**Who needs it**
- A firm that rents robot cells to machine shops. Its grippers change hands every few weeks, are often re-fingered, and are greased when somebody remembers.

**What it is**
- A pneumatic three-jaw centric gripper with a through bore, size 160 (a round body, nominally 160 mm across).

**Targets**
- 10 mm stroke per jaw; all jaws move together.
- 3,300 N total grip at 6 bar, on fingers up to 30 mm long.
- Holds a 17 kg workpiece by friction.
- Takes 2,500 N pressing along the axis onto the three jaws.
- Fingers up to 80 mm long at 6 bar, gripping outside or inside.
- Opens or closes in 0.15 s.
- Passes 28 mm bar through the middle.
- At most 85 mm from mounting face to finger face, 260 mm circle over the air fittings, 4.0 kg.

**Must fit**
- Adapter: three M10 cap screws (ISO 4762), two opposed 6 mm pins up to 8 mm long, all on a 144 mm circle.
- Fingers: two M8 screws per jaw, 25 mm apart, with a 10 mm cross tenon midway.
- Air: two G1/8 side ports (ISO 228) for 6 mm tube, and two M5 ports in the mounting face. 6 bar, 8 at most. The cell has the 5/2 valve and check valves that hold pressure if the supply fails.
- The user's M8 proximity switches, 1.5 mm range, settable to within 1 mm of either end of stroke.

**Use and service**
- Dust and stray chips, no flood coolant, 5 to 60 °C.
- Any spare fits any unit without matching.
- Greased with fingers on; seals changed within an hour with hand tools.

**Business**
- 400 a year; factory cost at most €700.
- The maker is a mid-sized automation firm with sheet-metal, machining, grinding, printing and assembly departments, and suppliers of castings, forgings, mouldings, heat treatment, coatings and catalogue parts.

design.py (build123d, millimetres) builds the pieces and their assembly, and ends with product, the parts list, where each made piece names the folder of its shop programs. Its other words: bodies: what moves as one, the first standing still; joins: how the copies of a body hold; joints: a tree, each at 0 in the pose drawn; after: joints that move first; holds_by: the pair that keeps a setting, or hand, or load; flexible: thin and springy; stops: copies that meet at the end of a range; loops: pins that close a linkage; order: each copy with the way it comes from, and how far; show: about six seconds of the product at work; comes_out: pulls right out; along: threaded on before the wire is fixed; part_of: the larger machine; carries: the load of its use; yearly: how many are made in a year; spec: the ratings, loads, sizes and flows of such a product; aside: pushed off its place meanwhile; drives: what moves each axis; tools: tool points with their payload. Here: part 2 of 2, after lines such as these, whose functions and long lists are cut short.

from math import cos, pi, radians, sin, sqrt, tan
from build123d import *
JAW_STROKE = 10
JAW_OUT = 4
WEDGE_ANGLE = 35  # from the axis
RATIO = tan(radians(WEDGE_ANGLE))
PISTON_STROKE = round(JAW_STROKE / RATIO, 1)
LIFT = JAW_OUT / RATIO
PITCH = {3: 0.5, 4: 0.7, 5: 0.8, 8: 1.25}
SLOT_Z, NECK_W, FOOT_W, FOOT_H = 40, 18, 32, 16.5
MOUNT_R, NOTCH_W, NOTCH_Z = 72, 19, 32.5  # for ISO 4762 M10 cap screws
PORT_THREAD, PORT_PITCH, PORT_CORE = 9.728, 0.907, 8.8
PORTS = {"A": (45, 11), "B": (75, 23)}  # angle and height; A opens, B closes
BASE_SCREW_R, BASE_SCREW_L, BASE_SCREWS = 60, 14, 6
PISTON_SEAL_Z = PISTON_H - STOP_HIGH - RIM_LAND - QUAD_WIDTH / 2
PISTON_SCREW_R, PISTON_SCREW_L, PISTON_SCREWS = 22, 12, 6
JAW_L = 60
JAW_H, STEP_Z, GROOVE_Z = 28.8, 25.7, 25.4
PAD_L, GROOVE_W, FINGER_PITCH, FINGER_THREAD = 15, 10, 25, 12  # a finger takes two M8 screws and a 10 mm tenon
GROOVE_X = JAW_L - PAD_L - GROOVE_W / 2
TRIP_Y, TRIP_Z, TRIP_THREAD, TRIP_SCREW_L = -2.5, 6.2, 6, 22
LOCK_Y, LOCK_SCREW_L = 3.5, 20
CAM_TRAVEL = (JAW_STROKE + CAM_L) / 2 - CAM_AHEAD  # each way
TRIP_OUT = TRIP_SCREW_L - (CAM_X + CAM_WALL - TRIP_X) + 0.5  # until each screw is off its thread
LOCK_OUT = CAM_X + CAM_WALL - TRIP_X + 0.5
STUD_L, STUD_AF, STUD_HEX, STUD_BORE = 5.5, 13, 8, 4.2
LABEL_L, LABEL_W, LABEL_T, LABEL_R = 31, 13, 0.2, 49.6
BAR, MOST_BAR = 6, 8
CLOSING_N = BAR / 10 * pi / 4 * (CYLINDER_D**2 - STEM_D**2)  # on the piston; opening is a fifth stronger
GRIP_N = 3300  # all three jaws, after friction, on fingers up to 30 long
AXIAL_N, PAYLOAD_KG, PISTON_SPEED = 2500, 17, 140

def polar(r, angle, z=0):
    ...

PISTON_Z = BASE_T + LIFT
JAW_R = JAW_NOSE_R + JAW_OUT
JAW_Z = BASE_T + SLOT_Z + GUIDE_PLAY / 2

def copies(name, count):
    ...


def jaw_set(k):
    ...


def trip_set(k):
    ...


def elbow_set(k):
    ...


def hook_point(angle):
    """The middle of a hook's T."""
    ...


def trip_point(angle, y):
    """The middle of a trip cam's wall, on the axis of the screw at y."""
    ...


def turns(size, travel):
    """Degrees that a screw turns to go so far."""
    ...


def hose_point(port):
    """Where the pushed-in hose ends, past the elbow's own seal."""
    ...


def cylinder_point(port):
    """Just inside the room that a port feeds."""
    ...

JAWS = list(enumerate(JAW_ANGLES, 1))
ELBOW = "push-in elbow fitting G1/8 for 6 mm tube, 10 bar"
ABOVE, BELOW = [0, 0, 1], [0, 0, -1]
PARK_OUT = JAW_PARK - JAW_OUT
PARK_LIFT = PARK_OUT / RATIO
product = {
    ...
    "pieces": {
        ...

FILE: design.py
        "Plug sealing washer": {"bought": "copper sealing washer DIN 7603 A 5.5 x 8", "material": "copper", "finish": "copper", "grams": 0.2},
        "Elbow sealing washer": {"bought": "copper sealing washer DIN 7603 A 10 x 13.5", "material": "copper", "finish": "copper", "grams": 0.6},
        "Elbow stud": {"bought": ELBOW, "material": "brass", "finish": "nickel", "grams": 10,
                       "threads": [{"male": True, "d": PORT_THREAD, "pitch": PORT_PITCH, "from": [0, 0, 0], "to": [0, 0, -STUD_L]}]},
        "Elbow O-ring": {"bought": ELBOW, "material": "rubber NBR", "finish": "black rubber", "grams": 0.03},
        "Elbow body": {"bought": ELBOW, "material": "PBT", "finish": "#303032 plastic", "grams": 4},
        "Hose seal": {"bought": ELBOW, "material": "rubber NBR", "finish": "black rubber", "grams": 0.05},
        "Elbow collar": {"bought": ELBOW, "material": "stainless steel", "finish": "stainless steel", "grams": 1},
        "Release ring": {"bought": ELBOW, "material": "acetal (POM)", "finish": "#5b9fd0 plastic", "grams": 0.3},
        "Label": {"bought": f"self-adhesive label {LABEL_L} x {LABEL_W}", "material": "PET", "finish": "#2456a8 plastic", "grams": 0.1},
    },
    "bodies": {
        "housing": ["Housing-1"],
        "piston": ["Piston-1", "Wedge-1", "Piston dowel-1", "Guide ring-1", "Piston seal-1", "Tube seal-1", "Hub O-ring-1",
                   *copies("Piston screw", PISTON_SCREWS)],
        **{f"jaw {k}": jaw_set(k) for k, _ in JAWS},
        **{f"{body} {k}": [copy] for k, _ in JAWS for body, copy in zip(("cam", "lock", "trip"), trip_set(k))},
    },
    "joins": [
        *[[f"{name}-{k}", f"Base jaw-{k}", "press"] for name in ("Grease plug", "Grease nipple") for k, _ in JAWS],
        ["Piston dowel-1", "Wedge-1", "press"],
        *[[dowel, "Housing-1", "press"] for dowel in copies("Dowel", 2)],
        # An elbow comes as one unit; its body swivels on the stud and its ring slides in the collar
        *[[inner, outer, "press"] for k in (1, 2) for inner, outer in zip(elbow_set(k), elbow_set(k)[1:])],
        ["Label-1", "Housing-1", "glue"],
    ],
    "joints": [
        {"name": "piston", "type": "slide", "on": "housing", "moves": "piston", "at": [0, 0, PISTON_Z + PISTON_SEAL_Z],
         "axis": [0, 0, 1], "range": [-LIFT, PISTON_STROKE - LIFT]},
        *[{"name": f"jaw {k}", "type": "slide", "on": "housing", "moves": f"jaw {k}",
           "at": polar(JAW_R + JAW_L / 2, angle, JAW_Z + FOOT_H / 2), "axis": polar(1, angle),
           "range": [-JAW_OUT, PISTON_STROKE * RATIO - JAW_OUT]} for k, angle in JAWS],
        *[{"name": f"trip {k}", "type": "screw", "on": f"jaw {k}", "moves": f"trip {k}", "at": trip_point(angle, TRIP_Y), "axis": polar(1, angle),
           "pitch": PITCH[4], "range": [0, turns(4, TRIP_OUT)], "comes_out": True,
           "holds_by": [f"Trip screw-{k}", f"Trip cam-{k}"]} for k, angle in JAWS],
        *[{"name": f"cam {k}", "type": "slide", "on": f"jaw {k}", "moves": f"cam {k}", "at": trip_point(angle, 0), "axis": polar(1, angle),
           "range": [-CAM_TRAVEL, CAM_TRAVEL], "after": {f"trip {k}": turns(4, CAM_TRAVEL), f"lock {k}": turns(3, CAM_TRAVEL)},
           "holds_by": [f"Trip screw-{k}", f"Trip cam-{k}"]} for k, angle in JAWS],
        *[{"name": f"lock {k}", "type": "screw", "on": f"cam {k}", "moves": f"lock {k}", "at": trip_point(angle, LOCK_Y), "axis": polar(1, angle),
           "pitch": PITCH[3], "range": [0, turns(3, LOCK_OUT)], "comes_out": True,
           "holds_by": [f"Lock screw-{k}", f"Base jaw-{k}"]} for k, angle in JAWS],
    ],
    "stops": [
        {"joint": "piston", "at": -LIFT, "between": ["Piston-1", "Base plate-1"]},
        {"joint": "piston", "at": PISTON_STROKE - LIFT, "between": ["Piston-1", "Housing-1"]},
    ],
    "loops": [{"between": [f"jaw {k}", "piston"], "type": "slot", "at": hook_point(angle), "axis": polar(1, angle + 90),
               "along": polar(-sin(radians(WEDGE_ANGLE)), angle, cos(radians(WEDGE_ANGLE)))} for k, angle in JAWS],
    # No electrics: the supply is air at 6 bar, 8 at most, from an outside 5/2 valve through the two elbows.
    "drives": [{"joint": "piston", "by": ["Housing-1", "Piston-1"], "rated": round(CLOSING_N), "peak": round(CLOSING_N * MOST_BAR / BAR),
                "speed": PISTON_SPEED}],
    "tools": [{"on": "Base jaw-1", "at": [0, 0, JAW_Z + JAW_H], "payload_kg": PAYLOAD_KG}],
    # Seals, guides and hooks are greased. Piston, base, cover and bracket screws take medium thread locker.
    "order": [
        {"put": ["Housing-1"]},
        {"put": ["Stem seal-1"], "from": BELOW, "travel": 45},
        *[step for k, angle in JAWS for step in (
            {"group": f"jaw {k}", "steps": [
                {"put": [f"Base jaw-{k}"]},
                {"put": [f"Grease plug-{k}"], "from": ABOVE, "travel": 15},
                {"put": [f"Grease nipple-{k}"], "from": polar(1, angle), "travel": 10},
                *[{"put": [copy], "from": polar(1, angle), "travel": 35} for copy in trip_set(k)]]},
            {"put": [f"@jaw {k}"], "from": polar(1, angle), "travel": JAW_L})],
        {"group": "wedge", "steps": [{"put": ["Wedge-1"]}, {"put": ["Tube seal-1"], "from": ABOVE, "travel": 25},
                                     {"put": ["Piston dowel-1"], "from": BELOW, "travel": 10}]},
        # The jaws are pushed in only until they stand JAW_PARK out of the rim. The wedge goes straight down, centred by its guide,
        # until its hooks are in the slots' mouths, PARK_LIFT above its place: seen from the wedge, all else lies that much lower.
        # Pushed on, it draws the jaws in by itself, as in a closing stroke.
        {"put": ["@wedge"], "from": ABOVE, "travel": 45,
         "aside": {**{copy: [0, 0, -PARK_LIFT] for copy in ("Housing-1", "Stem seal-1")},
                   **{copy: polar(PARK_OUT, angle, -PARK_LIFT) for k, angle in JAWS for copy in jaw_set(k) + trip_set(k)}}},
        {"group": "piston", "steps": [{"put": ["Piston-1"]}, {"put": ["Hub O-ring-1"], "from": ABOVE, "travel": 10},
                                      {"put": ["Piston seal-1"], "from": ABOVE, "travel": 10},
                                      {"put": ["Guide ring-1"], "from": BELOW, "travel": 12}]},
        {"put": ["@piston"], "from": BELOW, "travel": 30},
        {"put": copies("Piston screw", PISTON_SCREWS), "from": BELOW, "travel": 30},
        {"put": ["Centre tube-1"], "from": BELOW, "travel": 80},
        {"put": copies("Dowel", 2) + copies("Port O-ring", 2), "from": BELOW, "travel": 15},
        {"group": "base", "steps": [{"put": ["Base plate-1"]}, {"put": ["Tube O-ring-1", "Base O-ring-1"], "from": ABOVE, "travel": 10}]},
        {"put": ["@base"], "from": BELOW, "travel": 20},
        {"put": copies("Base screw", BASE_SCREWS), "from": BELOW, "travel": 25},
        *[step for k in (1, 2) for step in (
            {"group": f"plug {k}", "steps": [{"put": [f"Port plug-{k}"]}, {"put": [f"Plug sealing washer-{k}"], "from": ABOVE, "travel": 8}]},
            {"put": [f"@plug {k}"], "from": BELOW, "travel": 15})],
        {"put": ["Top cover-1"], "from": ABOVE, "travel": 15},
        {"put": copies("Cover screw", 3), "from": ABOVE, "travel": 20},
        *[step for k, angle in JAWS for step in (
            {"put": [f"Switch bracket-{k}"], "from": polar(1, angle), "travel": 20},
            {"put": [f"Bracket screw-{2 * k - 1}", f"Bracket screw-{2 * k}"], "from": polar(1, angle), "travel": 25})],
        *[step for k, (angle, _) in enumerate(PORTS.values(), 1) for step in (
            {"group": f"elbow {k}", "steps": [{"put": [*elbow_set(k), f"Elbow O-ring-{k}", f"Hose seal-{k}"]},
                                              {"put": [f"Elbow sealing washer-{k}"], "from": polar(-1, angle), "travel": 10}]},
            {"put": [f"@elbow {k}"], "from": polar(1, angle), "travel": 15})],
        {"put": ["Label-1"], "from": ABOVE, "travel": 10},
    ],
    "show": [
        {"move": {"piston": PISTON_STROKE - LIFT}, "seconds": 1},
        {"move": {"piston": -LIFT}, "seconds": 1.5},
        {"move": {"piston": PISTON_STROKE - LIFT}, "seconds": 1.5},
        {"move": {"piston": -LIFT}, "seconds": 1.2},
        {"move": {"piston": 0}, "seconds": 0.8},
    ],
    "carries": [{"on": copies("Base jaw", 3), "newtons": AXIAL_N}],
    "part_of": "robot arm",
    "spec": {
        "grams": 3560,
        "mates": [["Housing-1", "G1/8"], ["Housing-1", f"PCD {2 * MOUNT_R}"], ["Base jaw-1", "M8"]],
        "work": [{"drive": "piston", "by": "fluid", "out": "jaw 1", "travel": JAW_STROKE, "newtons": GRIP_N, "rated": round(CLOSING_N)}],
        "loads": [{"in": "Housing-1", "bar": MOST_BAR},
                  *[{"on": f"Base jaw-{k}", "newtons": GRIP_N / 3, "way": polar(1, angle),
                     "at": polar(JAW_R + GROOVE_X + GROOVE_W / 2, angle, JAW_Z + JAW_H - 1)} for k, angle in JAWS]],
        "flows": [{"of": "air", "bar": BAR, "in": hose_point(port), "out": cylinder_point(port), "bore": 2.5} for port in PORTS],
    },
}
